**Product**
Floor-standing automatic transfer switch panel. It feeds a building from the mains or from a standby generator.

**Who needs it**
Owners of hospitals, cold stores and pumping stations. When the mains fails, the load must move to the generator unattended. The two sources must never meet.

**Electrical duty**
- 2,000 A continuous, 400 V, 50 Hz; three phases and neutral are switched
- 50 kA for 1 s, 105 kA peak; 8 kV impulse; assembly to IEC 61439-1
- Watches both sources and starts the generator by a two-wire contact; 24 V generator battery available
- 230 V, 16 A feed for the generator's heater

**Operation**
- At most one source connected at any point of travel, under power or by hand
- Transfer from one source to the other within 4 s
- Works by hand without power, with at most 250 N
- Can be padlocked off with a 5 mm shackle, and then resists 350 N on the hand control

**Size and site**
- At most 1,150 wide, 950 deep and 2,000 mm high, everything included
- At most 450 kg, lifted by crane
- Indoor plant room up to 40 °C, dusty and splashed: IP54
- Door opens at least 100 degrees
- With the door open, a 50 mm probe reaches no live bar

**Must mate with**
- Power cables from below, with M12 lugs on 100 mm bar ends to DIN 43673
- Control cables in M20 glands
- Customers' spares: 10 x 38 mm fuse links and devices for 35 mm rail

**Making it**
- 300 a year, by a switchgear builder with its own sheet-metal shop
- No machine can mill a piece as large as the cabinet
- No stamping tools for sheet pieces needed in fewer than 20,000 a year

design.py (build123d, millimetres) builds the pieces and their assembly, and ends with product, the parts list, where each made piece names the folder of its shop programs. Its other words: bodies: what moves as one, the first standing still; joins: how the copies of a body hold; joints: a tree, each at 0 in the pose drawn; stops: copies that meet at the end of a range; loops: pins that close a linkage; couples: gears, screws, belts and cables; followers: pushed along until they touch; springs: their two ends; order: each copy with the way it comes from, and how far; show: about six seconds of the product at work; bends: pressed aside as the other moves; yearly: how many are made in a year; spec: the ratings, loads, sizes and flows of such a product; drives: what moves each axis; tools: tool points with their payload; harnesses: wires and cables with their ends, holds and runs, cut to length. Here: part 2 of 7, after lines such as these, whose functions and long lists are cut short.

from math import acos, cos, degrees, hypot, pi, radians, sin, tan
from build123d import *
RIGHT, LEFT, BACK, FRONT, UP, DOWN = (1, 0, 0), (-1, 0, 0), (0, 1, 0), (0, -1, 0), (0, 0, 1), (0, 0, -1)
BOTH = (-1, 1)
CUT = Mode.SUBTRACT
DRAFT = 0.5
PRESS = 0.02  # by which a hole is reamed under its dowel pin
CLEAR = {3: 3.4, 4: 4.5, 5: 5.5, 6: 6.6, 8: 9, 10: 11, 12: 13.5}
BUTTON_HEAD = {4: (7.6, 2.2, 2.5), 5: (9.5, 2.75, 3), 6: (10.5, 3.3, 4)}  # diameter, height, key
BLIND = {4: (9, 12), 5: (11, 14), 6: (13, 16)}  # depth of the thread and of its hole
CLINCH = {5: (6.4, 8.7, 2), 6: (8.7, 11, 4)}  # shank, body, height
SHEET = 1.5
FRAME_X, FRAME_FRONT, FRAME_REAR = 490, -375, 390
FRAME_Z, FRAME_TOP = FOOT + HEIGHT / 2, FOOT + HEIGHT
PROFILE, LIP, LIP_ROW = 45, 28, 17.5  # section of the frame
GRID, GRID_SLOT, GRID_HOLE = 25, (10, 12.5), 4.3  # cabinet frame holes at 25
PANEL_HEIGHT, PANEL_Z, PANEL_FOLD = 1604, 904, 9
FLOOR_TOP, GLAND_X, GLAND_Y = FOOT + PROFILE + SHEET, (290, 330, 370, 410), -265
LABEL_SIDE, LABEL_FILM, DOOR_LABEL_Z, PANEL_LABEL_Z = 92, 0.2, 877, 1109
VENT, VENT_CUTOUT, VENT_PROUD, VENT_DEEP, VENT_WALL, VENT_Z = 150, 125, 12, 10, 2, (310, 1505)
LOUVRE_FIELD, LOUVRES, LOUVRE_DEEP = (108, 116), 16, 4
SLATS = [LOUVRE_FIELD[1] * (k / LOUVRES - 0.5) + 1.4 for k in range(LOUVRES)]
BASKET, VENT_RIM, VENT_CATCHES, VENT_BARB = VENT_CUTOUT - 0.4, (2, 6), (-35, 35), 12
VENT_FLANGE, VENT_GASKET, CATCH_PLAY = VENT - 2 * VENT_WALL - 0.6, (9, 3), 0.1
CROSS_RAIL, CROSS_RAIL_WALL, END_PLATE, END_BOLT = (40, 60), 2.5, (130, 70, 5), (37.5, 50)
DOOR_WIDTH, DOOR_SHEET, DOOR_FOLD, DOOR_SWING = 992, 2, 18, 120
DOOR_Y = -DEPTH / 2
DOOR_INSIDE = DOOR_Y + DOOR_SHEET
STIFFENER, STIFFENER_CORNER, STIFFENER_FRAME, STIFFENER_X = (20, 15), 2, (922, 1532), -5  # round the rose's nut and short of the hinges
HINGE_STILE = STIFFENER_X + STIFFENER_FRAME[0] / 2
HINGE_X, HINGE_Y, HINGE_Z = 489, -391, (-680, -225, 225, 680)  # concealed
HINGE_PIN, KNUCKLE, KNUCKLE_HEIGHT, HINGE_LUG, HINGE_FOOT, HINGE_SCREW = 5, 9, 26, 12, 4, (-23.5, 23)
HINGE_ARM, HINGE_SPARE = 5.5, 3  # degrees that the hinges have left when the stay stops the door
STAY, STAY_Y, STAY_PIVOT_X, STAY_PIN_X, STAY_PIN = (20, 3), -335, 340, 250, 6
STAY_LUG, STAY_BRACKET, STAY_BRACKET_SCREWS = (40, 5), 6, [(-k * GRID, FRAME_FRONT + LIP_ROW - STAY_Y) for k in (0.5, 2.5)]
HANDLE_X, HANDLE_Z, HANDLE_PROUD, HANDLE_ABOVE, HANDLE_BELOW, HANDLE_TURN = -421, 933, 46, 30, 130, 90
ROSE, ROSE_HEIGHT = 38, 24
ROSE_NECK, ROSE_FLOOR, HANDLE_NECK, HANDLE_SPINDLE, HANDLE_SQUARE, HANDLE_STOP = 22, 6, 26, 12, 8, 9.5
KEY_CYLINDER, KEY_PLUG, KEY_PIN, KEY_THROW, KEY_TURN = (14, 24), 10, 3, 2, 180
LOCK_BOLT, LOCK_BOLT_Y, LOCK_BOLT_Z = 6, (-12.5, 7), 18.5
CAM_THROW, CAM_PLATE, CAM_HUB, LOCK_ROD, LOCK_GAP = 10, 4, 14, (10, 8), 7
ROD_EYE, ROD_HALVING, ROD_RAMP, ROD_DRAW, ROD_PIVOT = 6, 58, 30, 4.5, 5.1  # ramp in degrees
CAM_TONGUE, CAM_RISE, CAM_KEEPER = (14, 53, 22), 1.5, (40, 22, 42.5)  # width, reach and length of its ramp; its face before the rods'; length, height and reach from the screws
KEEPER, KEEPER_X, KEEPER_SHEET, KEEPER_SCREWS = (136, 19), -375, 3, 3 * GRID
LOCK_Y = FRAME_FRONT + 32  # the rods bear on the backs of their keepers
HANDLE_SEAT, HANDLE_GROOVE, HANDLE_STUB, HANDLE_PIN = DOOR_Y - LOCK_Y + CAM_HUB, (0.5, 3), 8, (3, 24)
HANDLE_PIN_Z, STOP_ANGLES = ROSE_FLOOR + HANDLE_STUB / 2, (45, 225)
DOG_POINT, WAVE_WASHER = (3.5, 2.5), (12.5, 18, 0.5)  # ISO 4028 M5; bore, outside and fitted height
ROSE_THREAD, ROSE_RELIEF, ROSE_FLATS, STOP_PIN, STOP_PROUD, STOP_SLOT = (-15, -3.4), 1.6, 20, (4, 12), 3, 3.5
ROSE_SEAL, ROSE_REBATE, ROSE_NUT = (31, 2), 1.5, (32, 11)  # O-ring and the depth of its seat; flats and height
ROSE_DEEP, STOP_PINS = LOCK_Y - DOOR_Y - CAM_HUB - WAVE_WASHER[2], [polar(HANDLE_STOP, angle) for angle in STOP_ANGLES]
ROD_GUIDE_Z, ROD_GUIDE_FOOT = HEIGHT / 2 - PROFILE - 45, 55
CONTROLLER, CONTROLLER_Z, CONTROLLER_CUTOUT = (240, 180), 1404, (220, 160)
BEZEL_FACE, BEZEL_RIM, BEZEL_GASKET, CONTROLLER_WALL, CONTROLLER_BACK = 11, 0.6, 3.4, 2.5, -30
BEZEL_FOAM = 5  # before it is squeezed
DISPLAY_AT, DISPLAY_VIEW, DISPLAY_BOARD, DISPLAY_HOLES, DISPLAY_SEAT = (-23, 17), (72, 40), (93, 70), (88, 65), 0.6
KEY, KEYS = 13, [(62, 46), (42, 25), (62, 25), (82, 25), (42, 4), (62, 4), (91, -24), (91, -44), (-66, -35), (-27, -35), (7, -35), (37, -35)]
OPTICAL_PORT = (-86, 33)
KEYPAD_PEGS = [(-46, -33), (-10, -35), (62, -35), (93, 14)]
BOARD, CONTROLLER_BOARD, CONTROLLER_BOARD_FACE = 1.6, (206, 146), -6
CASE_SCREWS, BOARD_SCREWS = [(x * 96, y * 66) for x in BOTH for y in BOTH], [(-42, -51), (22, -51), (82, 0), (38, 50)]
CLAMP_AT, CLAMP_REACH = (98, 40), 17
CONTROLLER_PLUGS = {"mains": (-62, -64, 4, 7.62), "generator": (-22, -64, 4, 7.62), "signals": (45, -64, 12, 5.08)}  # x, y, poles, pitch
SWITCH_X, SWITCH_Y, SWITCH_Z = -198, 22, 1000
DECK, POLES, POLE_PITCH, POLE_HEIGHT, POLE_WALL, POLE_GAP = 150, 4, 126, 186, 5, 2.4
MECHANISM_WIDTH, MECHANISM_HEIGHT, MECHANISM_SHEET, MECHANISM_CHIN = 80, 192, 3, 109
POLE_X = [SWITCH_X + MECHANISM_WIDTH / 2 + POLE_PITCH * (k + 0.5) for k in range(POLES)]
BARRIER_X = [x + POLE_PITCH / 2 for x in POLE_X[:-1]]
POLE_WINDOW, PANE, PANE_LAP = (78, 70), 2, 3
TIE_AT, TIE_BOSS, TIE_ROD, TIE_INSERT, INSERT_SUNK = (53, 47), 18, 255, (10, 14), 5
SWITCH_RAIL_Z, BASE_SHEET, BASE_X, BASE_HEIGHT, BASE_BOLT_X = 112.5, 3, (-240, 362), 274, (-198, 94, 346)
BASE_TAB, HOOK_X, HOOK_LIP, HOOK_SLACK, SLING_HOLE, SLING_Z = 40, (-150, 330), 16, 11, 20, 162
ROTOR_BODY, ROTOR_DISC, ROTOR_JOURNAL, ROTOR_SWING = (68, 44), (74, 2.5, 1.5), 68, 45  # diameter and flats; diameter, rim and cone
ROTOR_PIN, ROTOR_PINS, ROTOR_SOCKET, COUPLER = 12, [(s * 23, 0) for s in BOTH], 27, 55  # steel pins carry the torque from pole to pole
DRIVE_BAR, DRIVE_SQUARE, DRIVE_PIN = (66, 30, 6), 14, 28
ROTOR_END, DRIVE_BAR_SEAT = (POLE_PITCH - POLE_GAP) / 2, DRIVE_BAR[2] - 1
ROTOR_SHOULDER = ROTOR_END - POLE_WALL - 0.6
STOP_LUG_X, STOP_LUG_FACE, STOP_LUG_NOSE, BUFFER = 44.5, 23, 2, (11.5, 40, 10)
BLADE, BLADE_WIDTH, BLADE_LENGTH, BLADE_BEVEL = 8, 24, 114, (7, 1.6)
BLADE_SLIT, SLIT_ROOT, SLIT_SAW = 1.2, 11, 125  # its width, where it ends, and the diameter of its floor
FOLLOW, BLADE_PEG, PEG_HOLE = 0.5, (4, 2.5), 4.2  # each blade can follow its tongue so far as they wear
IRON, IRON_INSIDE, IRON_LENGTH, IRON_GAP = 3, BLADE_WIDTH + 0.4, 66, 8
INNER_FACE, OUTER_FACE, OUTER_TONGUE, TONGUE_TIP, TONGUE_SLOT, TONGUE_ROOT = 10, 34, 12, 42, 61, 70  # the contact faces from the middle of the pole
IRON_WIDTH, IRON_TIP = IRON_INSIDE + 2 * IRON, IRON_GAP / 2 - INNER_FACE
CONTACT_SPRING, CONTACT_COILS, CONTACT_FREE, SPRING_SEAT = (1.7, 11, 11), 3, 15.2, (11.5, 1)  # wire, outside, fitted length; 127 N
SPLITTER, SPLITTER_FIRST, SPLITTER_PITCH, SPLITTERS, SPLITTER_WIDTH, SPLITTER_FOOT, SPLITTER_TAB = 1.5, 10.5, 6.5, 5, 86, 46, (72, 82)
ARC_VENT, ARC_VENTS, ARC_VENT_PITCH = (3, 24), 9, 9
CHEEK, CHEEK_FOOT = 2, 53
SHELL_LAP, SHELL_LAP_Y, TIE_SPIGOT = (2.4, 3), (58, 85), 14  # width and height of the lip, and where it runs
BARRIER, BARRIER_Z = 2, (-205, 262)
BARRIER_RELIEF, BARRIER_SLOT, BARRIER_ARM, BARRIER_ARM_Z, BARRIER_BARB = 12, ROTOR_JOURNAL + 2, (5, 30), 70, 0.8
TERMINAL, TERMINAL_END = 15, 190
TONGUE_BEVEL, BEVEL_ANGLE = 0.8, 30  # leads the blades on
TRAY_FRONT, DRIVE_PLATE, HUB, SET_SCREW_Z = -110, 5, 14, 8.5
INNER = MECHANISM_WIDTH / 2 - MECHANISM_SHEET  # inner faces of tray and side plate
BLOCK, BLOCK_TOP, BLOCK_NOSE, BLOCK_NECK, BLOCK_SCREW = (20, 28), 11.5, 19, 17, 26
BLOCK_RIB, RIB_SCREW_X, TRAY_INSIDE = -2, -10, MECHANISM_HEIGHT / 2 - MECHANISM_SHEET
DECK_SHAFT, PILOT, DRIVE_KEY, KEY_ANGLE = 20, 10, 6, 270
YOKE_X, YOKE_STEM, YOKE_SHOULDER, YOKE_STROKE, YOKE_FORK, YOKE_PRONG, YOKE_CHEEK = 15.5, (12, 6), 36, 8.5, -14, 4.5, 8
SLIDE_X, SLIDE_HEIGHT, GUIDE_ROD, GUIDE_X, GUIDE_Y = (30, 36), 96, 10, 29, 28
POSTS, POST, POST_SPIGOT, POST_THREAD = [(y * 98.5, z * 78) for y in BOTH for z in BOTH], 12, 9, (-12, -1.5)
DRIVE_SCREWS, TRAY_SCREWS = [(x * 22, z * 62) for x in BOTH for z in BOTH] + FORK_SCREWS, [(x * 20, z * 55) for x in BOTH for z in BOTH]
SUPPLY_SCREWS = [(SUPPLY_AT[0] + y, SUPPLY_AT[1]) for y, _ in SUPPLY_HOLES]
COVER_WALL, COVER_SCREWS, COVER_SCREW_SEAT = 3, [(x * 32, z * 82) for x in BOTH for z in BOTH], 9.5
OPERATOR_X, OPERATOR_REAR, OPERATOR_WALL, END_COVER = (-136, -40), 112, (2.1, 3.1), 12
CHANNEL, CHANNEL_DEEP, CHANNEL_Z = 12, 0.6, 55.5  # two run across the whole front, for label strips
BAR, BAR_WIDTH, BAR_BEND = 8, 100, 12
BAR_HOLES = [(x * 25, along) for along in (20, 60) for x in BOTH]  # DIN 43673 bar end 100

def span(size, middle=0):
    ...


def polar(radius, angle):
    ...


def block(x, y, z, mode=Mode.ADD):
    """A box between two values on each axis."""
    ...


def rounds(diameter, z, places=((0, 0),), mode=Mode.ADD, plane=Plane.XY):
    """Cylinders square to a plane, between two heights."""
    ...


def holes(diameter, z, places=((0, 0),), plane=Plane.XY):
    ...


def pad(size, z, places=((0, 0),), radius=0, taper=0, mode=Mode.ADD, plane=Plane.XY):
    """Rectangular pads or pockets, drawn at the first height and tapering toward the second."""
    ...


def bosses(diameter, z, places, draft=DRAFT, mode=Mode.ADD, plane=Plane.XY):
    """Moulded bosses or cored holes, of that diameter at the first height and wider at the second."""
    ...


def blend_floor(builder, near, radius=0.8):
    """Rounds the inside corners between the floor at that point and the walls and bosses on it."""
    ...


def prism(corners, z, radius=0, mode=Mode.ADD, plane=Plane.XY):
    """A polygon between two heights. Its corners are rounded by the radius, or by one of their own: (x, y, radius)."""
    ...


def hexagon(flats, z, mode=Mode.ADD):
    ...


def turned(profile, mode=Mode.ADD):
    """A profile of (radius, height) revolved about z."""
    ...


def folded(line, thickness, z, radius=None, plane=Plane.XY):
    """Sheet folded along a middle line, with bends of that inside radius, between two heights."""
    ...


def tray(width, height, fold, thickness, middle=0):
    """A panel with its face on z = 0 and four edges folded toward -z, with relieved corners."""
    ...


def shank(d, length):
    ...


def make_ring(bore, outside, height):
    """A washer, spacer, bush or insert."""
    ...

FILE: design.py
def make_gasket(width, height, strip):
    """Self-adhesive foam strip, laid as a closed frame."""
    with BuildPart() as gasket:
        pad((width, height), (0, strip[1]))
        pad((width - 2 * strip[0], height - 2 * strip[0]), (0, strip[1]), mode=CUT)
    return gasket.part


def make_warning_label():
    with BuildPart() as label:
        prism([polar(LABEL_SIDE / 2 / cos(pi / 6), a) for a in (90, 210, 330)], (0, LABEL_FILM), 2)
    return label.part


def barbs(reach, z, lead, length, places=(0,), height=0.6):
    """Catches on the walls at x = +-reach: a flat at z, and a ramp that runs out at z + lead."""
    for side in BOTH:
        for y in places:
            root = reach - height / 2
            prism([(side * root, z), (side * (reach + height), z), (side * root, z + lead)], span(length, y), plane=Plane.XZ)


def barb_windows(z, mode=CUT):
    pad((1.5, VENT_BARB + 1), z, [(s * (BASKET + 1.5) / 2, y) for s in BOTH for y in VENT_CATCHES], mode=mode)


def make_vent_frame():
    """A basket for the filter mat that snaps into the panel, where its gasket draws the barbs tight; the grille snaps over its rim."""
    ledge, recess = VENT_RIM[0] + VENT_WALL, VENT_FLANGE - 2 * VENT_WALL
    with BuildPart() as frame:
        pad((VENT_FLANGE, VENT_FLANGE), VENT_RIM, radius=3, taper=2)
        pad((BASKET, BASKET), (VENT_RIM[0], -VENT_DEEP), radius=3, taper=DRAFT)
        barbs(BASKET / 2, -SHEET, -4, VENT_BARB, VENT_CATCHES, 0.8)
        barbs(VENT_FLANGE / 2, VENT_RIM[0], VENT_RIM[1] - VENT_RIM[0], VENT_BARB, VENT_CATCHES, 1)
        pad((recess, recess), (VENT_RIM[1], ledge), radius=1.5, taper=DRAFT, mode=CUT)
        blend_floor(frame, (0, 0, ledge))
        barb_windows((VENT_RIM[0], ledge))
        pad((BASKET - 2 * VENT_WALL, BASKET - 2 * VENT_WALL), (ledge, VENT_WALL - VENT_DEEP), radius=1.5, taper=DRAFT, mode=CUT)
        blend_floor(frame, (0, 0, VENT_WALL - VENT_DEEP))
        pad((35, 35), (-VENT_DEEP, VENT_WALL - VENT_DEEP), [(38.5 * x, 38.5 * y) for x in (-1, 0, 1) for y in (-1, 0, 1)], 2, mode=CUT)
    return frame.part


def grille_hollow(mode=CUT):
    pad((VENT - 2 * VENT_WALL, VENT - 2 * VENT_WALL), (0, VENT_PROUD - VENT_WALL), radius=3, taper=2, mode=mode)


def make_vent_grille():
    (width, height), back = LOUVRE_FIELD, VENT_PROUD - LOUVRE_DEEP
    with BuildPart() as grille:
        pad((VENT, VENT), (0, VENT_PROUD), radius=5, taper=2)
        fillet(grille.edges().group_by(Axis.Z)[-1], 2)
        grille_hollow()
        pad((width + 3, height + 3), (back, VENT_PROUD - VENT_WALL), radius=1.5)
        blend_floor(grille, ((VENT + width) / 4, 0, VENT_PROUD - VENT_WALL))
        prism([(-height / 2, VENT_PROUD), (0.1 - height / 2, back), (height / 2 - 0.1, back), (height / 2, VENT_PROUD)], span(width), mode=CUT, plane=Plane.YZ)
        with BuildSketch(Plane.YZ):
            with Locations(*[(y, VENT_PROUD) for y in SLATS]):
                Polygon((0, 0), (LOUVRE_DEEP, -LOUVRE_DEEP), (LOUVRE_DEEP + 2, -LOUVRE_DEEP), (2, 0), align=None)  # slats shed water outward
        extrude(amount=width / 2 + 1, both=True)
        pad((VENT_WALL, height + 2), (back, VENT_PROUD), [(s * width / 6, 0) for s in BOTH])
        pad((VENT, VENT_BARB + 1), (VENT_RIM[0] - CATCH_PLAY, VENT_RIM[1]), [(0, y) for y in VENT_CATCHES], mode=CUT)  # for the barbs of the frame
    return grille.part


def make_filter_mat():
    with BuildPart() as mat:
        pad((VENT_CUTOUT - 5, VENT_CUTOUT - 5), (0, VENT_DEEP - VENT_WALL + VENT_PROUD - LOUVRE_DEEP), radius=2)
    return mat.part


# Door, hinges and latch

def make_door():
    with BuildPart() as door:
        tray(DOOR_WIDTH, PANEL_HEIGHT, DOOR_FOLD, DOOR_SHEET)
        pad(CONTROLLER_CUTOUT, (-DOOR_SHEET, 0), [(0, CONTROLLER_Z - PANEL_Z)], 2, mode=CUT)
        with BuildSketch():
            with Locations((HANDLE_X, HANDLE_Z - PANEL_Z)):
                Circle(ROSE_NECK / 2 + 0.25)
                Rectangle(ROSE_FLATS + 0.2, ROSE_NECK + 1, mode=Mode.INTERSECT)  # flats keep the rose from turning
        extrude(amount=-DOOR_SHEET, mode=CUT)
    return door.part


def stiffener_tube(length):
    pad(STIFFENER, span(length), radius=STIFFENER_CORNER)
    pad([s - 2 * SHEET for s in STIFFENER], span(length), radius=STIFFENER_CORNER - SHEET, mode=CUT)


def make_door_stile():
    with BuildPart() as stile:
        stiffener_tube(STIFFENER_FRAME[1])
    return stile.part


def make_door_rail():
    with BuildPart() as rail:
        stiffener_tube(STIFFENER_FRAME[0] - 2 * STIFFENER[0])
    return rail.part


def make_hinge_leaf():
    """A goose neck about the pin's axis. The door's folded edge swings into its throat."""
    frame, (screw_x, screw_z) = FRAME_FRONT - HINGE_Y, HINGE_SCREW
    edge = Vector(DOOR_WIDTH / 2 - DOOR_SHEET - HINGE_X, DOOR_Y + DOOR_FOLD - HINGE_Y).rotate(Axis.Z, DOOR_SWING + HINGE_SPARE)
    with BuildPart() as leaf:
        folded([(0, edge.Y - HINGE_ARM / 2), (screw_x + 3, edge.Y - HINGE_ARM / 2), (screw_x + 3, frame)], HINGE_ARM, span(KNUCKLE_HEIGHT), 3.5)
        rounds(KNUCKLE, span(KNUCKLE_HEIGHT))
        block(span(15, screw_x), (frame - HINGE_FOOT, frame), span(2 * screw_z + 16))
        root = leaf.faces().filter_by(Axis.Y).sort_by_distance((screw_x, frame - HINGE_FOOT, screw_z))[0]
        fillet(root.inner_wires()[0].edges(), 1)
        holes(HINGE_PIN, span(KNUCKLE_HEIGHT))
        holes(CLEAR[5], (-frame, HINGE_FOOT - frame), [(screw_x, s * screw_z) for s in BOTH], Plane.XZ)
    return leaf.part


def make_hinge_lug():
    """Its arm lies in the door's edge and is welded to the stile."""
    r, door, stile = KNUCKLE / 2, DOOR_INSIDE - HINGE_Y, HINGE_STILE - HINGE_X
    with BuildPart() as lug:
        rounds(KNUCKLE, (0, HINGE_LUG))
        prism([(0, r), (stile, r), (stile, door), (2.5, door), (r, -4), (r, 0)], (0, HINGE_LUG))
        holes(HINGE_PIN + 0.2, (0, HINGE_LUG))
    return lug.part


def make_door_stay():
    """About its pivot on the door. Its slot runs on a pin of the frame, and the slot's end stops the open door."""
    (width, thickness), hinge_axis = STAY, Vector(HINGE_X, HINGE_Y)
    pivot, pin = (Vector(x, STAY_Y) - hinge_axis for x in (STAY_PIVOT_X, STAY_PIN_X))
    shortest, longest, play = round(pin.length - pivot.length) - 2, round((pivot.rotate(Axis.Z, DOOR_SWING) - pin).length, 1), 0.3
    with BuildPart() as stay:
        with BuildSketch():
            SlotCenterPoint((-longest / 2, 0), (0, 0), width)
            Circle((STAY_PIN + play) / 2, mode=CUT)
            SlotCenterPoint((-(shortest + longest) / 2, 0), (play / 2 - longest, 0), STAY_PIN + play, mode=CUT)
        extrude(amount=thickness)
    return stay.part


def make_stay_lug():
    """About the stay's pivot. It is welded to the upper rail of the door."""
    (width, thickness), rail = STAY_LUG, DOOR_INSIDE + STIFFENER[1] - STAY_Y
    with BuildPart() as lug:
        prism([(-width / 2, rail), (width / 2, rail), (9, 10, 8), (-9, 10, 8)], (0, thickness))
        holes(5, (0, thickness))
    return lug.part


def make_stay_bracket():
    """About the stay's pin. It is screwed under the lip of the frame."""
    x, y = STAY_BRACKET_SCREWS[1]
    with BuildPart() as bracket:
        prism([(x - 12, y - 12), (12, y - 12), (12, 12), (-12, 12), (x - 12, y + 10)], (0, STAY_BRACKET), 6)
        holes(CLEAR[6], (0, STAY_BRACKET), STAY_BRACKET_SCREWS)
        holes(5, (0, STAY_BRACKET))
    return bracket.part


def make_handle_rose():
    """A cup round the handle's neck, threaded M22 x 1.5 behind the door. Two curved slots stop the handle; the hole below takes the lock's bolt and drains it."""
    neck, root, lead, collar, seal = ROSE_NECK / 2, ROSE_NECK / 2 - 1.2, ROSE_FLOOR - 1, ROSE_THREAD[1] + ROSE_RELIEF, ROSE_SEAL[0] / 2
    with BuildPart() as rose:
        turned([(0, -ROSE_DEEP), (9, -ROSE_DEEP), (9, ROSE_THREAD[0] - 2), *[(neck, z) for z in ROSE_THREAD], (root, ROSE_THREAD[1]), (root, collar), (neck, collar),
                (neck, 0), (seal, 0), (seal, ROSE_REBATE), (ROSE / 2, ROSE_REBATE), (ROSE / 2, ROSE_HEIGHT / 2), (ROSE / 2 - 3, ROSE_HEIGHT), (0, ROSE_HEIGHT)])
        pad((4, ROSE_NECK), (-ROSE_DEEP, 0), [(s * (ROSE_FLATS / 2 + 2), 0) for s in BOTH], mode=CUT)
        holes(HANDLE_SPINDLE, (-ROSE_DEEP, ROSE_FLOOR))
        holes(HANDLE_NECK + 1, (ROSE_FLOOR, ROSE_HEIGHT))
        turned([(0, lead), (HANDLE_SPINDLE / 2, lead), (HANDLE_SPINDLE / 2 + tan(pi / 6), ROSE_FLOOR), (0, ROSE_FLOOR)], CUT)  # leads the O-ring in
        with BuildSketch(Plane.XY.offset(ROSE_FLOOR)):
            for angle in STOP_ANGLES:
                with BuildLine(mode=Mode.PRIVATE) as path:
                    CenterArc((0, 0), HANDLE_STOP, angle + 1, HANDLE_TURN - 2)
                SlotArc(path.wire(), STOP_PIN[0] + 0.4)
        extrude(amount=-STOP_SLOT, mode=CUT)
        holes(LOCK_BOLT + 0.5, (0, ROSE), [(0, LOCK_BOLT_Z)], Plane.XZ)
    return rose.part


def key_barrel(face, mode=Mode.ADD, tight=0):
    """A rib keeps it from turning."""
    diameter, length = KEY_CYLINDER
    rounds(diameter + tight, (face - length, face), mode=mode)
    rounds(4, (face - length, face), [(0, -diameter / 2)], mode)


def handle_grip():
    """The grip and its boss, as cast."""
    sections = [(HANDLE_ABOVE, 24, 14), (0, 30, 19), (-45, 25, 16), (-90, 22, 13), (-HANDLE_BELOW, 18, 9)]  # height, width, thickness
    with BuildPart(mode=Mode.PRIVATE) as grip:
        for y, width, thickness in sections:
            with BuildSketch(Plane.XZ.offset(-y)):
                with Locations((0, HANDLE_PROUD - 10)):
                    RectangleRounded(width, thickness, 4)
        loft()
        turned([(0, ROSE_FLOOR), (HANDLE_NECK / 2, ROSE_FLOOR), (HANDLE_NECK / 2, ROSE_HEIGHT - 1), (11, ROSE_HEIGHT + 0.5), (10.5, HANDLE_PROUD), (0, HANDLE_PROUD)])
        fillet(grip.edges(Select.NEW).filter_by_position(Axis.Z, ROSE_HEIGHT + 1, HANDLE_PROUD - 10), 1.5)
    return grip.part


def make_door_handle():
    with BuildPart() as handle:
        add(handle_grip())
        holes(HANDLE_SPINDLE, (ROSE_FLOOR, ROSE_FLOOR + HANDLE_STUB))
        holes(STOP_PIN[0] - PRESS, (ROSE_FLOOR, ROSE_FLOOR - STOP_PROUD + STOP_PIN[1] + 1), STOP_PINS)
        holes(HANDLE_PIN[0], span(ROSE), [(0, HANDLE_PIN_Z)], Plane.YZ)
        key_barrel(HANDLE_PROUD, CUT)
        holes(2 * KEY_THROW + KEY_PIN + 1, (LOCK_BOLT_Z, HANDLE_PROUD))
        holes(LOCK_BOLT + 0.1, span(ROSE), [(0, LOCK_BOLT_Z)], Plane.XZ)
    return handle.part


def make_handle_spindle():
    """Pinned in the handle; its groove takes the O-ring. The dog point of the cam's set screw enters its square, and keeps the wave washer pressed."""
    r, (low, high), top = HANDLE_SPINDLE / 2 - 0.04, HANDLE_GROOVE, ROSE_FLOOR + HANDLE_STUB
    with BuildPart() as spindle:
        turned([(0, HANDLE_SEAT), (r, HANDLE_SEAT), (r, low), (4.5, low), (4.5, high), (r, high), (r, top), (0, top)])
        pad((HANDLE_SQUARE - 0.1, HANDLE_SQUARE - 0.1), (HANDLE_SEAT - CAM_HUB - CAM_PLATE + 0.5, HANDLE_SEAT))
        holes(HANDLE_PIN[0], span(HANDLE_SPINDLE), [(0, HANDLE_PIN_Z)], Plane.YZ)
        holes(DOG_POINT[0], span(HANDLE_SPINDLE), [(0, HANDLE_SEAT - CAM_HUB / 2)], Plane.YZ)
    return spindle.part


def make_key_cylinder():
    with BuildPart() as cylinder:
        key_barrel(0, tight=0.08)
        holes(KEY_PLUG, (-KEY_CYLINDER[1], 0))
        holes(KEY_PLUG + 2, (-1.5, 0))
    return cylinder.part


def make_key_plug():
    """The eccentric pin on its end throws the bolt in half a turn."""
    end = -KEY_CYLINDER[1]
    with BuildPart() as plug:
        rounds(KEY_PLUG - 0.1, (end + 0.1, 0))
        rounds(KEY_PLUG + 1.8, (-1.5, 0))
        rounds(KEY_PIN, (end - KEY_PIN, end + 1), [(0, KEY_THROW)])
        pad((1.6, 8), (end + 6, 0), mode=CUT)
    return plug.part


def make_lock_bolt():
    """Slides across the handle's neck, down into the rose. It stands unlocked."""
    with BuildPart() as bolt:
        rounds(LOCK_BOLT, [-y for y in LOCK_BOLT_Y], plane=Plane.XZ)
        pad((LOCK_BOLT, KEY_PIN + 0.1), (0, LOCK_BOLT), [(0, KEY_THROW)], mode=CUT)
    return bolt.part


def make_latch_cam():
    """Throws the two rods. Its own tongue rides behind a third keeper, and holds the middle of the door on its gasket."""
    pins, hub, (width, low, ramp), rim = [(s * CAM_THROW, -s * CAM_THROW) for s in BOTH], 10, CAM_TONGUE, CAM_THROW + 7
    with BuildPart() as cam:
        prism([(-rim, -low, 3), (width - rim, -low, 3), (4, -rim), (rim, -rim), (rim, 0), (0, rim), (-rim, rim)], (-CAM_PLATE, CAM_RISE), 6)
        prism([(-rim, CAM_RISE), (-rim, CAM_RISE - ROD_DRAW), (ROD_DRAW / tan(radians(ROD_RAMP)) - rim, CAM_RISE)], (low - ramp, low), mode=CUT, plane=Plane.XZ)
        rounds(2 * hub, (0, CAM_HUB))
        pad((HANDLE_SQUARE, HANDLE_SQUARE), (-CAM_PLATE, CAM_HUB), mode=CUT)
        holes(4, (-CAM_PLATE, CAM_RISE), pins)
        holes(5, (0, hub), [(0, CAM_HUB / 2)], Plane.YZ)
    return cam.part


def lock_rod(length):
    """From its pivot along +y: halved where it lies on the cam, with a ramp at the tip that draws the door in."""
    (width, thickness), cam, ramp = LOCK_ROD, -CAM_PLATE - 0.1, length - ROD_DRAW / tan(radians(ROD_RAMP))
    prism([(-ROD_EYE, -thickness), (length, -thickness), (length, -ROD_DRAW), (ramp, 0), (ROD_HALVING, 0), (ROD_HALVING, cam), (-ROD_EYE, cam)], span(width), plane=Plane.YZ)
    holes(ROD_PIVOT, (-thickness, 0))


def make_upper_lock_rod():
    with BuildPart() as rod:
        lock_rod(FRAME_TOP - PROFILE - LOCK_GAP - HANDLE_Z - CAM_THROW)
    return rod.part


def make_lower_lock_rod():
    with BuildPart() as rod:
        lock_rod(HANDLE_Z - CAM_THROW - FLOOR_TOP - LOCK_GAP)
    return rod.part


def make_shoulder_screw(d, shoulder, length):
    """Its shoulder leaves a little play to the piece that turns on it."""
    head, neck, top = shoulder / 2 + 2, length + 0.2, length + 4
    with BuildPart() as screw:
        turned([(0, -d), (d / 2, -d), (d / 2, 0), (shoulder / 2, 0), (shoulder / 2, neck), (head, neck), (head, top), (0, top)])
        hexagon(BUTTON_HEAD[d][2], (top - 2.5, top), CUT)
    return screw.part


def make_rod_guide():
    """Its foot is spot welded to the door. It has a window for the upper rod and one for the lower, so that one shape serves both."""
    reach, width = LOCK_Y - DOOR_INSIDE, 4 * CAM_THROW
    with BuildPart() as guide:
        folded([(-ROD_GUIDE_FOOT, KEEPER_SHEET / 2), (0, KEEPER_SHEET / 2), (0, reach + LOCK_ROD[1] + 6)], KEEPER_SHEET, span(width), plane=Plane.YZ)
        pad((LOCK_ROD[0] + 0.6, LOCK_ROD[1] + 0.4), span(2 * KEEPER_SHEET), [(s * CAM_THROW, reach + LOCK_ROD[1] / 2) for s in BOTH], mode=CUT, plane=Plane.XZ)
    return guide.part


def make_lock_keeper():
    """An angle on the lip of the frame, with y = 0 at its screws, which stand far apart in close holes so that it can't swivel."""
    (length, height), middle = KEEPER, KEEPER_SHEET / 2
    leg = LOCK_Y - FRAME_FRONT - LIP_ROW - middle
    with BuildPart() as keeper:
        folded([(-9, middle), (leg, middle), (leg, height)], KEEPER_SHEET, span(length), plane=Plane.YZ)
        holes(5.7, (0, KEEPER_SHEET), [(x, 0) for x in span(KEEPER_SCREWS)])
    return keeper.part


def make_cam_keeper():
    """An angle on the first holes of a side rail, with y = 0 at its screws. The tongue of the latch cam rides behind its leg."""
    (length, height, reach), middle = CAM_KEEPER, KEEPER_SHEET / 2
    with BuildPart() as keeper:
        folded([(-9, middle), (reach - middle, middle), (reach - middle, height)], KEEPER_SHEET, span(length), plane=Plane.YZ)
        holes(5.7, (0, KEEPER_SHEET), [(x, 0) for x in span(GRID)])
    return keeper.part


# Controller

DISPLAY_POSTS = [(DISPLAY_AT[0] + x * DISPLAY_HOLES[0] / 2, DISPLAY_AT[1] + y * DISPLAY_HOLES[1] / 2) for x in BOTH for y in BOTH]
HEADER_PITCH, HEADER_PIN = 2.54, (0.64, 0.64)
DISPLAY_PINS = [(HEADER_PITCH * (k - 9.5), DISPLAY_HOLES[1] / 2) for k in range(20)]
BEZEL_INSIDE = BEZEL_FACE - CONTROLLER_WALL
CONTROLLER_BOARD_BACK = CONTROLLER_BOARD_FACE - BOARD


def make_controller_bezel():
    width, height = CONTROLLER
    with BuildPart() as bezel:
        pad(CONTROLLER, (BEZEL_GASKET, BEZEL_FACE + BEZEL_RIM), radius=5, taper=2)
        chamfer(bezel.edges().group_by(Axis.Z)[-1], 1.2)
        pad((width - 17, height - 17), (BEZEL_FACE + BEZEL_RIM, BEZEL_FACE), radius=3.5, taper=45, mode=CUT)  # sunk field inside the rim
        pad([side - 2 * CONTROLLER_WALL for side in CONTROLLER], (BEZEL_GASKET, BEZEL_INSIDE + BEZEL_RIM), radius=2.5, taper=2, mode=CUT)
        blend_floor(bezel, (0, 0, BEZEL_INSIDE + BEZEL_RIM))
        pad((width - 14, height - 14), (BEZEL_INSIDE + BEZEL_RIM, BEZEL_INSIDE), radius=5, taper=45)  # the wall follows the field
        bosses(6.5, (CONTROLLER_BOARD_FACE, BEZEL_INSIDE), CASE_SCREWS + BOARD_SCREWS)
        bosses(4.8, (DISPLAY_SEAT, BEZEL_INSIDE), DISPLAY_POSTS)
        blend_floor(bezel, (0, 0, BEZEL_INSIDE), 0.6)
        bosses(2.15, (BEZEL_INSIDE, CONTROLLER_BOARD_FACE), CASE_SCREWS + BOARD_SCREWS, mode=CUT)
        bosses(1.65, (BEZEL_INSIDE, DISPLAY_SEAT), DISPLAY_POSTS, mode=CUT)
        rounds(3, (BEZEL_INSIDE - 2.5, BEZEL_INSIDE), KEYPAD_PEGS)
        pad(DISPLAY_VIEW, (BEZEL_INSIDE, BEZEL_FACE), [DISPLAY_AT], 1, mode=CUT)
        pad([s + 8.4 for s in DISPLAY_VIEW], (BEZEL_FACE - 1, BEZEL_FACE), [DISPLAY_AT], 2, mode=CUT)
        holes(KEY + 0.6, (BEZEL_INSIDE, BEZEL_FACE), KEYS)
        pad((18, 10), (BEZEL_FACE - 1, BEZEL_FACE), [OPTICAL_PORT], 4, mode=CUT)
    return bezel.part


def make_display_window():
    with BuildPart() as window:
        pad([s + 8 for s in DISPLAY_VIEW], (0, 1), radius=2)
    return window.part


def make_keypad():
    """One rubber mat, located by four pegs and bonded round its rim against water; each key stands over a tactile switch of the board."""
    with BuildPart() as keypad:
        prism([(-76, -45), (80, -45), (80, -54), (101, -54), (101, 35), (72, 35), (72, 56), (52, 56), (52, 35), (32, 35), (32, -25), (-76, -25)], (-1.2, 0), 3)
        bosses(KEY - 0.2, (CONTROLLER_WALL + 1.2, 0), KEYS, 1.5)
        fillet(keypad.edges().group_by(Axis.Z)[-1], 0.8)
        holes(8, (-1.2, 0), BOARD_SCREWS[2:3])
        holes(3.2, (-1.2, 0), KEYPAD_PEGS)
    return keypad.part


def make_display():
    with BuildPart() as display:
        pad(DISPLAY_BOARD, (-BOARD, 0))
        pad((83, 50), (0, 7.6))
        pad(DISPLAY_VIEW, (7.1, 7.6), mode=CUT)
        holes(3, (-BOARD, 0), [(x - DISPLAY_AT[0], y - DISPLAY_AT[1]) for x, y in DISPLAY_POSTS])
        pad(HEADER_PIN, (-BOARD - 4, 0), DISPLAY_PINS)
    return display.part


def make_display_socket():
    height = DISPLAY_SEAT - BOARD - CONTROLLER_BOARD_FACE
    with BuildPart() as socket:
        pad((HEADER_PITCH * len(DISPLAY_PINS), HEADER_PITCH), (0, height), [(0, DISPLAY_HOLES[1] / 2)])
        pad(HEADER_PIN, (0.5, height), DISPLAY_PINS, mode=CUT)
    return socket.part


def make_controller_board():
    with BuildPart() as board:
        pad(CONTROLLER_BOARD, (0, BOARD), radius=3)
        holes(3.2, (0, BOARD), CASE_SCREWS + BOARD_SCREWS)
    return board.part


def make_terminal_plug(poles, pitch):
    """An upright header with its screw plug; the wires enter from -y."""
    row = [((k - (poles - 1) / 2) * pitch, 0) for k in range(poles)]
    with BuildPart() as plug:
        pad((poles * pitch + 1, 9), (0, 22))
        pad((poles * pitch, 14), (22, 34))
        holes(3.6, (32, 34), row)
        pad((3, 4), (5, 7), [(x, 28) for x, _ in row], mode=CUT, plane=Plane.XZ)
    return plug.part

def make_controller_case():
    width, height = (s - 2 for s in CONTROLLER_CUTOUT)
    floor, clamps = CONTROLLER_BACK + CONTROLLER_WALL, [(x * CLAMP_AT[0], y * CLAMP_AT[1]) for x in BOTH for y in BOTH]
    with BuildPart() as case:
        pad((width, height), (BEZEL_INSIDE - 0.2, CONTROLLER_BACK), radius=5, taper=1)
        pad((width - 2 * CONTROLLER_WALL, height - 2 * CONTROLLER_WALL), (BEZEL_INSIDE, floor), radius=2.5, taper=1, mode=CUT)
        bosses(11, (CONTROLLER_BOARD_BACK, floor), CASE_SCREWS, 1)
        bosses(8, (floor + 8, floor), clamps)
        blend_floor(case, (0, 0, floor))
        bosses(7.2, (CONTROLLER_BOARD_BACK - CONTROLLER_WALL, CONTROLLER_BACK), CASE_SCREWS, 1, CUT)
        for screw in CASE_SCREWS:
            blend_floor(case, (*screw, CONTROLLER_BOARD_BACK - CONTROLLER_WALL))
        holes(3.2, (CONTROLLER_BACK, 0), CASE_SCREWS)
        holes(2.8, (CONTROLLER_BACK, floor + 8), clamps)
        for x, y, poles, pitch in CONTROLLER_PLUGS.values():
            pad((poles * pitch + 2, 15), (CONTROLLER_BACK, floor), [(x, y)], 1, mode=CUT)
        pad((2.5, 24), (CONTROLLER_BACK, floor), [(8 * k, 52) for k in range(-8, 9)], 1, mode=CUT)  # vents
    return case.part


def make_controller_gasket():
    with BuildPart() as gasket:
        pad(CONTROLLER, (0, BEZEL_FOAM), radius=5)
        pad(CONTROLLER_CUTOUT, (0, BEZEL_FOAM), radius=4, mode=CUT)
    return gasket.part


def make_controller_clamp():
    """Screwed to the back of the case; its leg bears on the inside of the door."""
    with BuildPart() as clamp:
        folded([(-7, -SHEET / 2), (CLAMP_REACH, -SHEET / 2), (CLAMP_REACH, -CONTROLLER_BACK - DOOR_SHEET)], SHEET, span(16), plane=Plane.XZ)
        holes(4, (-SHEET, 0))
    return clamp.part


# Poles

TIES = [(x * TIE_AT[0], y * TIE_AT[1]) for x in BOTH for y in BOTH]
ARC_VENT_AT = [((k - (ARC_VENTS - 1) / 2) * ARC_VENT_PITCH, SPLITTER_FIRST + SPLITTER + ARC_VENT[1] / 2) for k in range(ARC_VENTS)]
BLADE_SECTION = [(s * x, z) for s in BOTH for x, z in [(BLADE_WIDTH / 2 - BLADE_BEVEL[0], 0), (BLADE_WIDTH / 2, BLADE_BEVEL[1]), (BLADE_WIDTH / 2, BLADE)][::s]]
POLE_INSIDE, SHELL_FLOOR = POLE_HEIGHT / 2 - POLE_WALL, DECK / 2 - POLE_WALL


def label_channels(width, face=0):
    pad((width, CHANNEL), (face, face - CHANNEL_DEEP), [(0, s * CHANNEL_Z) for s in BOTH], mode=CUT)


def pole_envelope(height=DECK / 2, mode=Mode.ADD):
    pad((POLE_PITCH - POLE_GAP, POLE_HEIGHT), (0, height), radius=3, taper=DRAFT, mode=mode)


def pole_hollow():
    pad((POLE_PITCH - POLE_GAP - 2 * POLE_WALL, 2 * POLE_INSIDE), (0, SHELL_FLOOR), radius=2, taper=DRAFT, mode=CUT)


def arc_vents(side, mode=CUT):
    """They lie behind the splitter plates, so that the gas draws the arc in between these and leaves cooled."""
    pad(ARC_VENT, (side * (POLE_INSIDE - 1), side * (POLE_HEIGHT / 2 + 1)), ARC_VENT_AT, 1, -1, mode, Plane.XZ)


def pole_shell():
    """Half a pole housing. Its parting, on z = 0, clamps the terminals and carries the rotor's journals."""
    cheek, walls = SPLITTER_WIDTH / 2 + CHEEK, span(POLE_HEIGHT - POLE_WALL)
    pole_envelope()
    pole_hollow()
    bosses(TIE_BOSS, (0, SHELL_FLOOR), TIES)
    pole_envelope(mode=Mode.INTERSECT)
    ribs = [(x * (cheek + 2.7), y * (TIE_AT[1] + POLE_INSIDE + 2) / 2) for x in BOTH for y in BOTH]
    pad((4, POLE_INSIDE + 2 - TIE_AT[1]), (TERMINAL / 2, SHELL_FLOOR), ribs, taper=-DRAFT)  # they seat the terminal and guide the arc chute
    pad((2 * cheek + 4, 4), (SHELL_FLOOR, SHELL_FLOOR - 12), [(0, y * (CHEEK_FOOT - 2)) for y in BOTH], taper=DRAFT)
    (lip, high), side, laps = SHELL_LAP, (POLE_PITCH - POLE_GAP) / 2 - POLE_WALL, span(sum(SHELL_LAP_Y))
    pad((lip, SHELL_LAP_Y[1] - SHELL_LAP_Y[0]), (0, -high), [(side + lip / 2, y) for y in laps], taper=DRAFT)  # beside the arcs, a lip laps into the other half
    pad((2 * lip + 0.3, SHELL_LAP_Y[1] - SHELL_LAP_Y[0] + 0.4), (0, high + 0.2), [(-side, y) for y in laps], taper=DRAFT, mode=CUT)
    bosses(TIE_SPIGOT, (-high, 0), TIES[2:])  # and spigots screen the tie rods from the blades
    bosses(TIE_SPIGOT + 0.3, (high + 0.2, 0), TIES[:2], mode=CUT)
    holes(ROTOR_JOURNAL + 0.4, span(POLE_PITCH), plane=Plane.YZ)
    pad((BAR_WIDTH - 9, POLE_WALL + 2), (0, TERMINAL / 2), [(0, y) for y in walls], taper=DRAFT, mode=CUT)
    for side in BOTH:
        arc_vents(side)


def make_pole_shell():
    """A ledge beside each tie boss can seat a buffer."""
    (width, length, thick), ledge = BUFFER, 6
    seats = [(x * (STOP_LUG_X + width / 2 + 1), y * (STOP_LUG_FACE + thick + ledge / 2)) for x in BOTH for y in BOTH]
    with BuildPart() as shell:
        pole_shell()
        pad((width + 2, ledge), (SHELL_FLOOR - length, SHELL_FLOOR), seats, taper=-DRAFT)
        for end in (-SHELL_LAP[1], DECK / 2):
            bosses(CLEAR[6], (SHELL_LAP[1] + 0.2, end), TIES, mode=CUT)
    return shell.part


def make_pole_front():
    """The front half of a mains pole, with a window on the blades. The tie rods pull on inserts that cut their own threads deep in its bosses."""
    with BuildPart() as shell:
        pole_shell()
        bosses(TIE_INSERT[0] + 0.2, (INSERT_SUNK, -SHELL_LAP[1]), TIES, mode=CUT)
        bosses(TIE_INSERT[0] - 1, (INSERT_SUNK + TIE_INSERT[1] + 3, INSERT_SUNK), TIES, mode=CUT)
        bosses(7, (SHELL_FLOOR - 4, TIE_INSERT[1]), TIES, mode=CUT)
        pad(POLE_WINDOW, (SHELL_FLOOR, DECK / 2), radius=2, mode=CUT)
        pad([s + 2 * PANE_LAP + 0.4 for s in POLE_WINDOW], (DECK / 2 - PANE, DECK / 2), radius=2, mode=CUT)
        label_channels(POLE_PITCH, DECK / 2)
    return shell.part


def make_pole_pane():
    with BuildPart() as pane:
        pad([s + 2 * PANE_LAP for s in POLE_WINDOW], (0, PANE), radius=2)
    return pane.part


def make_terminal():
    """From the rotor's axis along +y: three bevelled tongues for the blades, a neck in the housing's wall, and a bar end 100."""
    thick, slot = span(TERMINAL), OUTER_FACE - OUTER_TONGUE
    half = [(INNER_FACE, TONGUE_TIP), (INNER_FACE, TONGUE_SLOT, 3), (slot, TONGUE_SLOT, 3), (slot, TONGUE_TIP), (OUTER_FACE, TONGUE_TIP), (OUTER_FACE, TONGUE_ROOT, 6),
            (BAR_WIDTH / 2, TONGUE_ROOT), (BAR_WIDTH / 2, TERMINAL_END)]
    with BuildPart() as terminal:
        prism([*half, *[(-x, *rest) for x, *rest in half[::-1]]], thick)
        for side in (0, -1):
            face = terminal.faces().sort_by(Axis.Z)[side]
            chamfer(face.edges().filter_by_position(Axis.Y, 0, TONGUE_ROOT + 1), TONGUE_BEVEL, TONGUE_BEVEL / tan(radians(BEVEL_ANGLE)), reference=face)
        pad((13, POLE_WALL + 0.4), thick, [(s * BAR_WIDTH / 2, POLE_INSIDE + POLE_WALL / 2) for s in BOTH], 2.6, mode=CUT)
        holes(CLEAR[12], thick, [(x, TERMINAL_END - along) for x, along in BAR_HOLES])
    return terminal.part


def make_blade():
    """Its contact face lies on z = 0, between two shallow bevels that ride up on the tongues. Each end is slit into two fingers, which carry 250 A on 32 N."""
    with BuildPart() as blade:
        prism(BLADE_SECTION, span(BLADE_LENGTH), plane=Plane.XZ)
        holes(SLIT_SAW, span(BLADE_SLIT), [(s * (SLIT_ROOT + SLIT_SAW / 2), BLADE / 2) for s in BOTH], Plane.YZ)
        holes(PEG_HOLE, (0, BLADE))
        holes(SPRING_SEAT[0], (BLADE - SPRING_SEAT[1], BLADE))
    return blade.part


def iron_channel(beyond, mode=CUT):
    """The room between the flanges, and so far beyond their tips."""
    mouth = IRON_INSIDE / 2 + 0.1
    half = [(IRON_INSIDE / 2, BLADE, 0.2), (mouth, IRON_TIP + 1), (mouth, IRON_TIP - beyond)]
    prism([*half, *[(-x, *rest) for x, *rest in half[::-1]]], span(IRON_LENGTH), mode=mode, plane=Plane.XZ)


def make_blade_iron():
    """Half a magnetic lock round the inner blades, which the outer ones would pull off their tongue. The wide gap keeps its pull and its eddy loss small at rated current.

    At a peak of 105 kA the current presses an inner blade on with 420 N and an outer one with 870 N; the contacts of each repel it with 200 N.
    """
    back, (seat, deep) = BLADE + IRON, SPRING_SEAT
    with BuildPart() as iron:
        pad((IRON_WIDTH, IRON_LENGTH), (IRON_TIP, back))
        iron_channel(1)
        bosses(seat - 0.5, (BLADE - deep + 0.2, BLADE), [(0, 0)], 10)
        bosses(seat, (back - deep, back), [(0, 0)], 10, CUT)
    return iron.part


def make_contact_spring():
    wire, outside, length = CONTACT_SPRING
    return make_ring(outside - 2 * wire, outside, length)


SPRING_X = [s * (back - SPRING_SEAT[1] + CONTACT_SPRING[2] / 2) for back in (INNER_FACE + BLADE + IRON, OUTER_FACE + BLADE) for s in BOTH]
POCKETS = [(INNER_FACE - FOLLOW, BLADE + IRON, IRON_WIDTH), (OUTER_FACE - FOLLOW, BLADE, BLADE_WIDTH)]  # floor; thickness and width of what lies in it
STOP_LUG_FOOT, STOP_LUG_TIP = (STOP_LUG_FACE / sin(radians(ROTOR_SWING)), 0), (STOP_LUG_FACE / tan(radians(ROTOR_SWING / 2)), STOP_LUG_FACE)


def spring_cradles(mode=CUT):
    for x in SPRING_X:
        rounds(SPRING_SEAT[0], span(CONTACT_SPRING[2], x), mode=mode, plane=Plane.YZ)
        pad((CONTACT_SPRING[2], SPRING_SEAT[0]), (0, ROTOR_BODY[1] / 2), [(x, 0)], taper=-DRAFT, mode=mode)


def blade_pockets():
    for z in span(ROTOR_BODY[1] + 2):
        for floor, thick, wide in POCKETS:
            room = thick + BLADE_PEG[1] + 0.6
            pad((room, wide + 0.4), (0, z), [(s * (floor + room / 2), 0) for s in BOTH], 1, -DRAFT, CUT)
        pad((2 * INNER_FACE - IRON_GAP + 2, IRON + 0.4), (0, z), [(x * INNER_FACE, y) for x in BOTH for y in span(IRON_INSIDE + IRON)], 1.2, -DRAFT, CUT)


def make_rotor():
    """Four blades float in its pockets, each on a peg and with a spring of its own that presses it toward the middle, as the current does.

    The slot in its left end takes the drive bar. The two flat faces of the lug land on the buffers.
    The toggle's 25 N m stress it to 14 MPa; 55 N m against a welded contact to 30 MPa, and the drive then stalls short of 0.
    """
    (body, height), (disc, rim, dish), (peg, proud) = ROTOR_BODY, ROTOR_DISC, BLADE_PEG
    with BuildPart() as rotor:
        prism([(body / 4, 0), STOP_LUG_FOOT, (*STOP_LUG_TIP, STOP_LUG_NOSE), (body / 4 + 1, STOP_LUG_FACE)], (STOP_LUG_X, ROTOR_SHOULDER), plane=Plane.YZ)
        prism([(STOP_LUG_X, 0), (ROTOR_END, 0), (ROTOR_END, height), (STOP_LUG_X + height * tan(radians(1)), height)], span(2 * body), mode=Mode.INTERSECT, plane=Plane.XZ)
        with BuildSketch(Plane.YZ):
            Circle(body / 2)
            Rectangle(disc, height, mode=Mode.INTERSECT)
        extrude(amount=ROTOR_SHOULDER, both=True)
        for side in BOTH:
            rounds(disc, (side * (ROTOR_SHOULDER - rim), side * ROTOR_SHOULDER), plane=Plane.YZ)
            with Locations(Plane((side * (ROTOR_SHOULDER - rim - dish / 2), 0, 0), BACK, (side, 0, 0))):
                Cone(height / 2 - 1, disc / 2, dish)
            rounds(ROTOR_JOURNAL, (side * ROTOR_SHOULDER, side * ROTOR_END), plane=Plane.YZ)
            holes(ROTOR_PIN + 0.1, (side * (ROTOR_END - ROTOR_SOCKET), side * ROTOR_END), ROTOR_PINS, Plane.YZ)
        block((-ROTOR_END, DRIVE_BAR_SEAT - ROTOR_END), span(disc), span(DRIVE_BAR[1] + 1), CUT)
        blade_pockets()
        spring_cradles()
        for floor, *_ in POCKETS:
            for side in BOTH:
                rounds(peg, (side * (floor - 1), side * (floor + proud)), plane=Plane.YZ)
    return rotor.part


def make_rotor_buffer():
    """Takes up the 2 J with which a rotor arrives, in about 3 of travel."""
    width, length, thick = BUFFER
    with BuildPart() as buffer:
        block(span(width), (0, length), span(thick))
    return buffer.part


def make_drive_bar():
    """Sits on the square of a deck shaft, and turns the first rotor by two pins."""
    length, width, thick = DRIVE_BAR
    with BuildPart() as bar:
        with BuildSketch():
            Circle(length / 2)
            Rectangle(length, width, mode=Mode.INTERSECT)
        extrude(amount=thick)
        pad((DRIVE_SQUARE + 0.05, DRIVE_SQUARE + 0.05), (0, thick), mode=CUT)
        holes(ROTOR_PIN - PRESS, (0, thick), ROTOR_PINS)
    return bar.part


def make_splitter_plate():
    """The blades' tips sweep past its three legs, which draw the arc in."""
    edge, (tab_low, tab_high), throat, foot = SPLITTER_WIDTH / 2, SPLITTER_TAB, BLADE_LENGTH / 2 + 4, SPLITTER_FOOT
    middle, inner, outer = INNER_FACE - 3, INNER_FACE + BLADE + 3, OUTER_FACE - 3
    half = [(middle, foot), (middle, throat), (inner, throat), (inner, foot), (outer, foot), (outer, throat), (edge, throat),
            (edge, tab_low), (edge + CHEEK, tab_low), (edge + CHEEK, tab_high), (edge, tab_high), (edge, POLE_INSIDE - 1)]
    with BuildPart() as plate:
        prism([*half, *[(-x, y) for x, y in half[::-1]]], (0, SPLITTER))
    return plate.part


def make_chute_cheek():
    slots = [(sum(SPLITTER_TAB) / 2, SPLITTER_FIRST + k * SPLITTER_PITCH + SPLITTER / 2) for k in range(SPLITTERS)]
    with BuildPart() as cheek:
        block((CHEEK_FOOT, POLE_INSIDE - 0.7), (TERMINAL / 2, SHELL_FLOOR), (0, CHEEK))
        pad((SPLITTER_TAB[1] - SPLITTER_TAB[0], SPLITTER), (0, CHEEK), slots, mode=CUT)
    return cheek.part


def make_phase_barrier():
    """Slides between two poles, with x to the rear. Its slot passes the rotors' couplers, and two arms snap into the base."""
    (low, high), (arm, length), rear, catch = BARRIER_Z, BARRIER_ARM, DECK - BARRIER_RELIEF, DECK + BASE_SHEET + 0.4
    (inner, outer), root, slot = span(arm, BARRIER_ARM_Z), DECK - length, BARRIER_SLOT / 2
    edge = [(-DECK / 2 - slot, slot, 8), (DECK, slot, 3), (DECK, inner - arm), (root, inner - arm, 2), (root, inner, 2), (catch + arm, inner), (catch + arm, outer - 1),
            (catch, outer + BARRIER_BARB), (catch, outer), (root, outer, 2), (root, outer + arm, 2), (DECK, outer + arm), (DECK, POLE_HEIGHT / 2), (rear, POLE_HEIGHT / 2, 3)]
    with BuildPart() as barrier:
        prism([*edge, (rear, high, 8), (-DECK, high, 8), (-DECK, low, 8), (rear, low, 8), *[(x, -y, *radius) for x, y, *radius in edge[::-1]]], span(BARRIER))
    return barrier.part


def make_switch_base():
    """The switch is slung by two ears and a front terminal, and hangs on the upper cross rail by two hooks while it is pushed home and bolted."""
    thick, middle, top = (0, BASE_SHEET), BASE_SHEET / 2, SWITCH_RAIL_Z + CROSS_RAIL[1] / 2
    lip = -CROSS_RAIL[0] - HOOK_SLACK - middle
    with BuildPart() as base:
        pad((BASE_X[1] - BASE_X[0], BASE_HEIGHT), thick, [(sum(BASE_X) / 2, 0)], 6)
        for x in HOOK_X:
            folded([(SWITCH_RAIL_Z, middle), (top + middle, middle), (top + middle, lip), (top - HOOK_LIP, lip)], BASE_SHEET, span(BASE_TAB, x), plane=Plane.YZ)
        pad((BASE_TAB, 2 * BASE_TAB), thick, [(x, SLING_Z - BASE_TAB / 2) for x in BARRIER_X[::2]], 12)
        holes(SLING_HOLE, thick, [(x, SLING_Z) for x in BARRIER_X[::2]])
        holes(CLEAR[6], thick, [*[(pole + x, z) for pole in POLE_X for x, z in TIES], *[(SWITCH_X + x, z) for x, z in TRAY_SCREWS]])
        holes(CLEAR[10], thick, [(x, s * SWITCH_RAIL_Z) for x in BASE_BOLT_X for s in BOTH])
        holes(30, thick, [(x, s * SWITCH_RAIL_Z) for x in POLE_X for s in BOTH])  # round the heads of the insulators' bolts
        pad((2 * BARRIER, BARRIER_ARM[0] + 2), thick, [(x, s * (BARRIER_ARM_Z - 0.9)) for x in BARRIER_X for s in BOTH], mode=CUT)
    return base.part


# Mechanism. Plates, slide and cranks are drawn as seen from the poles: x to the rear, y up, z from the spindle toward the poles.

SHAFTS = [(s * DECK / 2, 0) for s in BOTH]


def make_mechanism_tray():
    side, web = MECHANISM_WIDTH / 2, (-MECHANISM_SHEET, 0)
    with BuildPart() as box:
        tray(DECK - TRAY_FRONT, MECHANISM_HEIGHT, side + INNER, MECHANISM_SHEET, (DECK + TRAY_FRONT) / 2)
        holes(DECK_SHAFT, web, SHAFTS)
        holes(POST_SPIGOT, web, POSTS)
        for s in BOTH:
            block(span(YOKE_STEM[0] + 0.3, s * DECK / 2), (0, -s * MECHANISM_HEIGHT), span(YOKE_STEM[1] + 0.3, YOKE_X - side), CUT)
        holes(CLEAR[4], span(MECHANISM_HEIGHT), [(s * GUIDE_Y, GUIDE_X - side) for s in BOTH], Plane.XZ)
        holes(CLEAR[6], span(MECHANISM_HEIGHT), [(y, RIB_SCREW_X - side) for y, _ in SHAFTS], Plane.XZ)
        front, rear = (TRAY_FRONT, TRAY_FRONT + MECHANISM_SHEET), (DECK - MECHANISM_SHEET, DECK)
        pad((22, side + 22), front, [(0, -1.5 * side)], 10, mode=CUT, plane=Plane.YZ)  # the spindle comes in sideways
        holes(CLINCH[5][0], front, [(z, x - side) for x, z in DRIVE_SCREWS], Plane.YZ)
        holes(CLINCH[6][0], rear, [(z, x - side) for x, z in TRAY_SCREWS], Plane.YZ)
    return box.part


def make_side_plate():
    thick = (0, MECHANISM_SHEET)
    with BuildPart() as plate:
        pad((DECK - TRAY_FRONT - 1, MECHANISM_HEIGHT), thick, [((DECK + TRAY_FRONT) / 2, 0)], 3)
        holes(POST_SPIGOT, thick, POSTS)
        holes(CLEAR[6], thick, [(y, s * BLOCK_SCREW) for y, _ in SHAFTS for s in BOTH])
        holes(CLEAR[3], thick, SUPPLY_SCREWS)
    return plate.part


def make_mechanism_post():
    with BuildPart() as post:
        rounds(POST, span(2 * INNER))
        rounds(POST_SPIGOT - 0.1, span(2 * INNER + 5))
        holes(6, (-INNER - 2.5, BLIND[6][1] - INNER - 2.5))
    return post.part


def make_operator_post():
    """Clamps the side plate to a mechanism post, and carries the operator's end cover."""
    length = OPERATOR_X[1] - OPERATOR_X[0] + END_COVER - COVER_WALL
    with BuildPart() as post:
        hexagon(13, (0, length))
        shank(6, -POST_THREAD[0])
        turned([(2.3, 0), (4, 0), (4, -1.6), (2.3, -1.6)], CUT)  # thread relief
        holes(5, (length - BLIND[5][1], length))
    return post.part


def make_guide_rod():
    with BuildPart() as rod:
        rounds(GUIDE_ROD - 0.06, span(2 * TRAY_INSIDE))
        for side in BOTH:
            holes(4, (side * TRAY_INSIDE, side * (TRAY_INSIDE - BLIND[4][1])))
    return rod.part
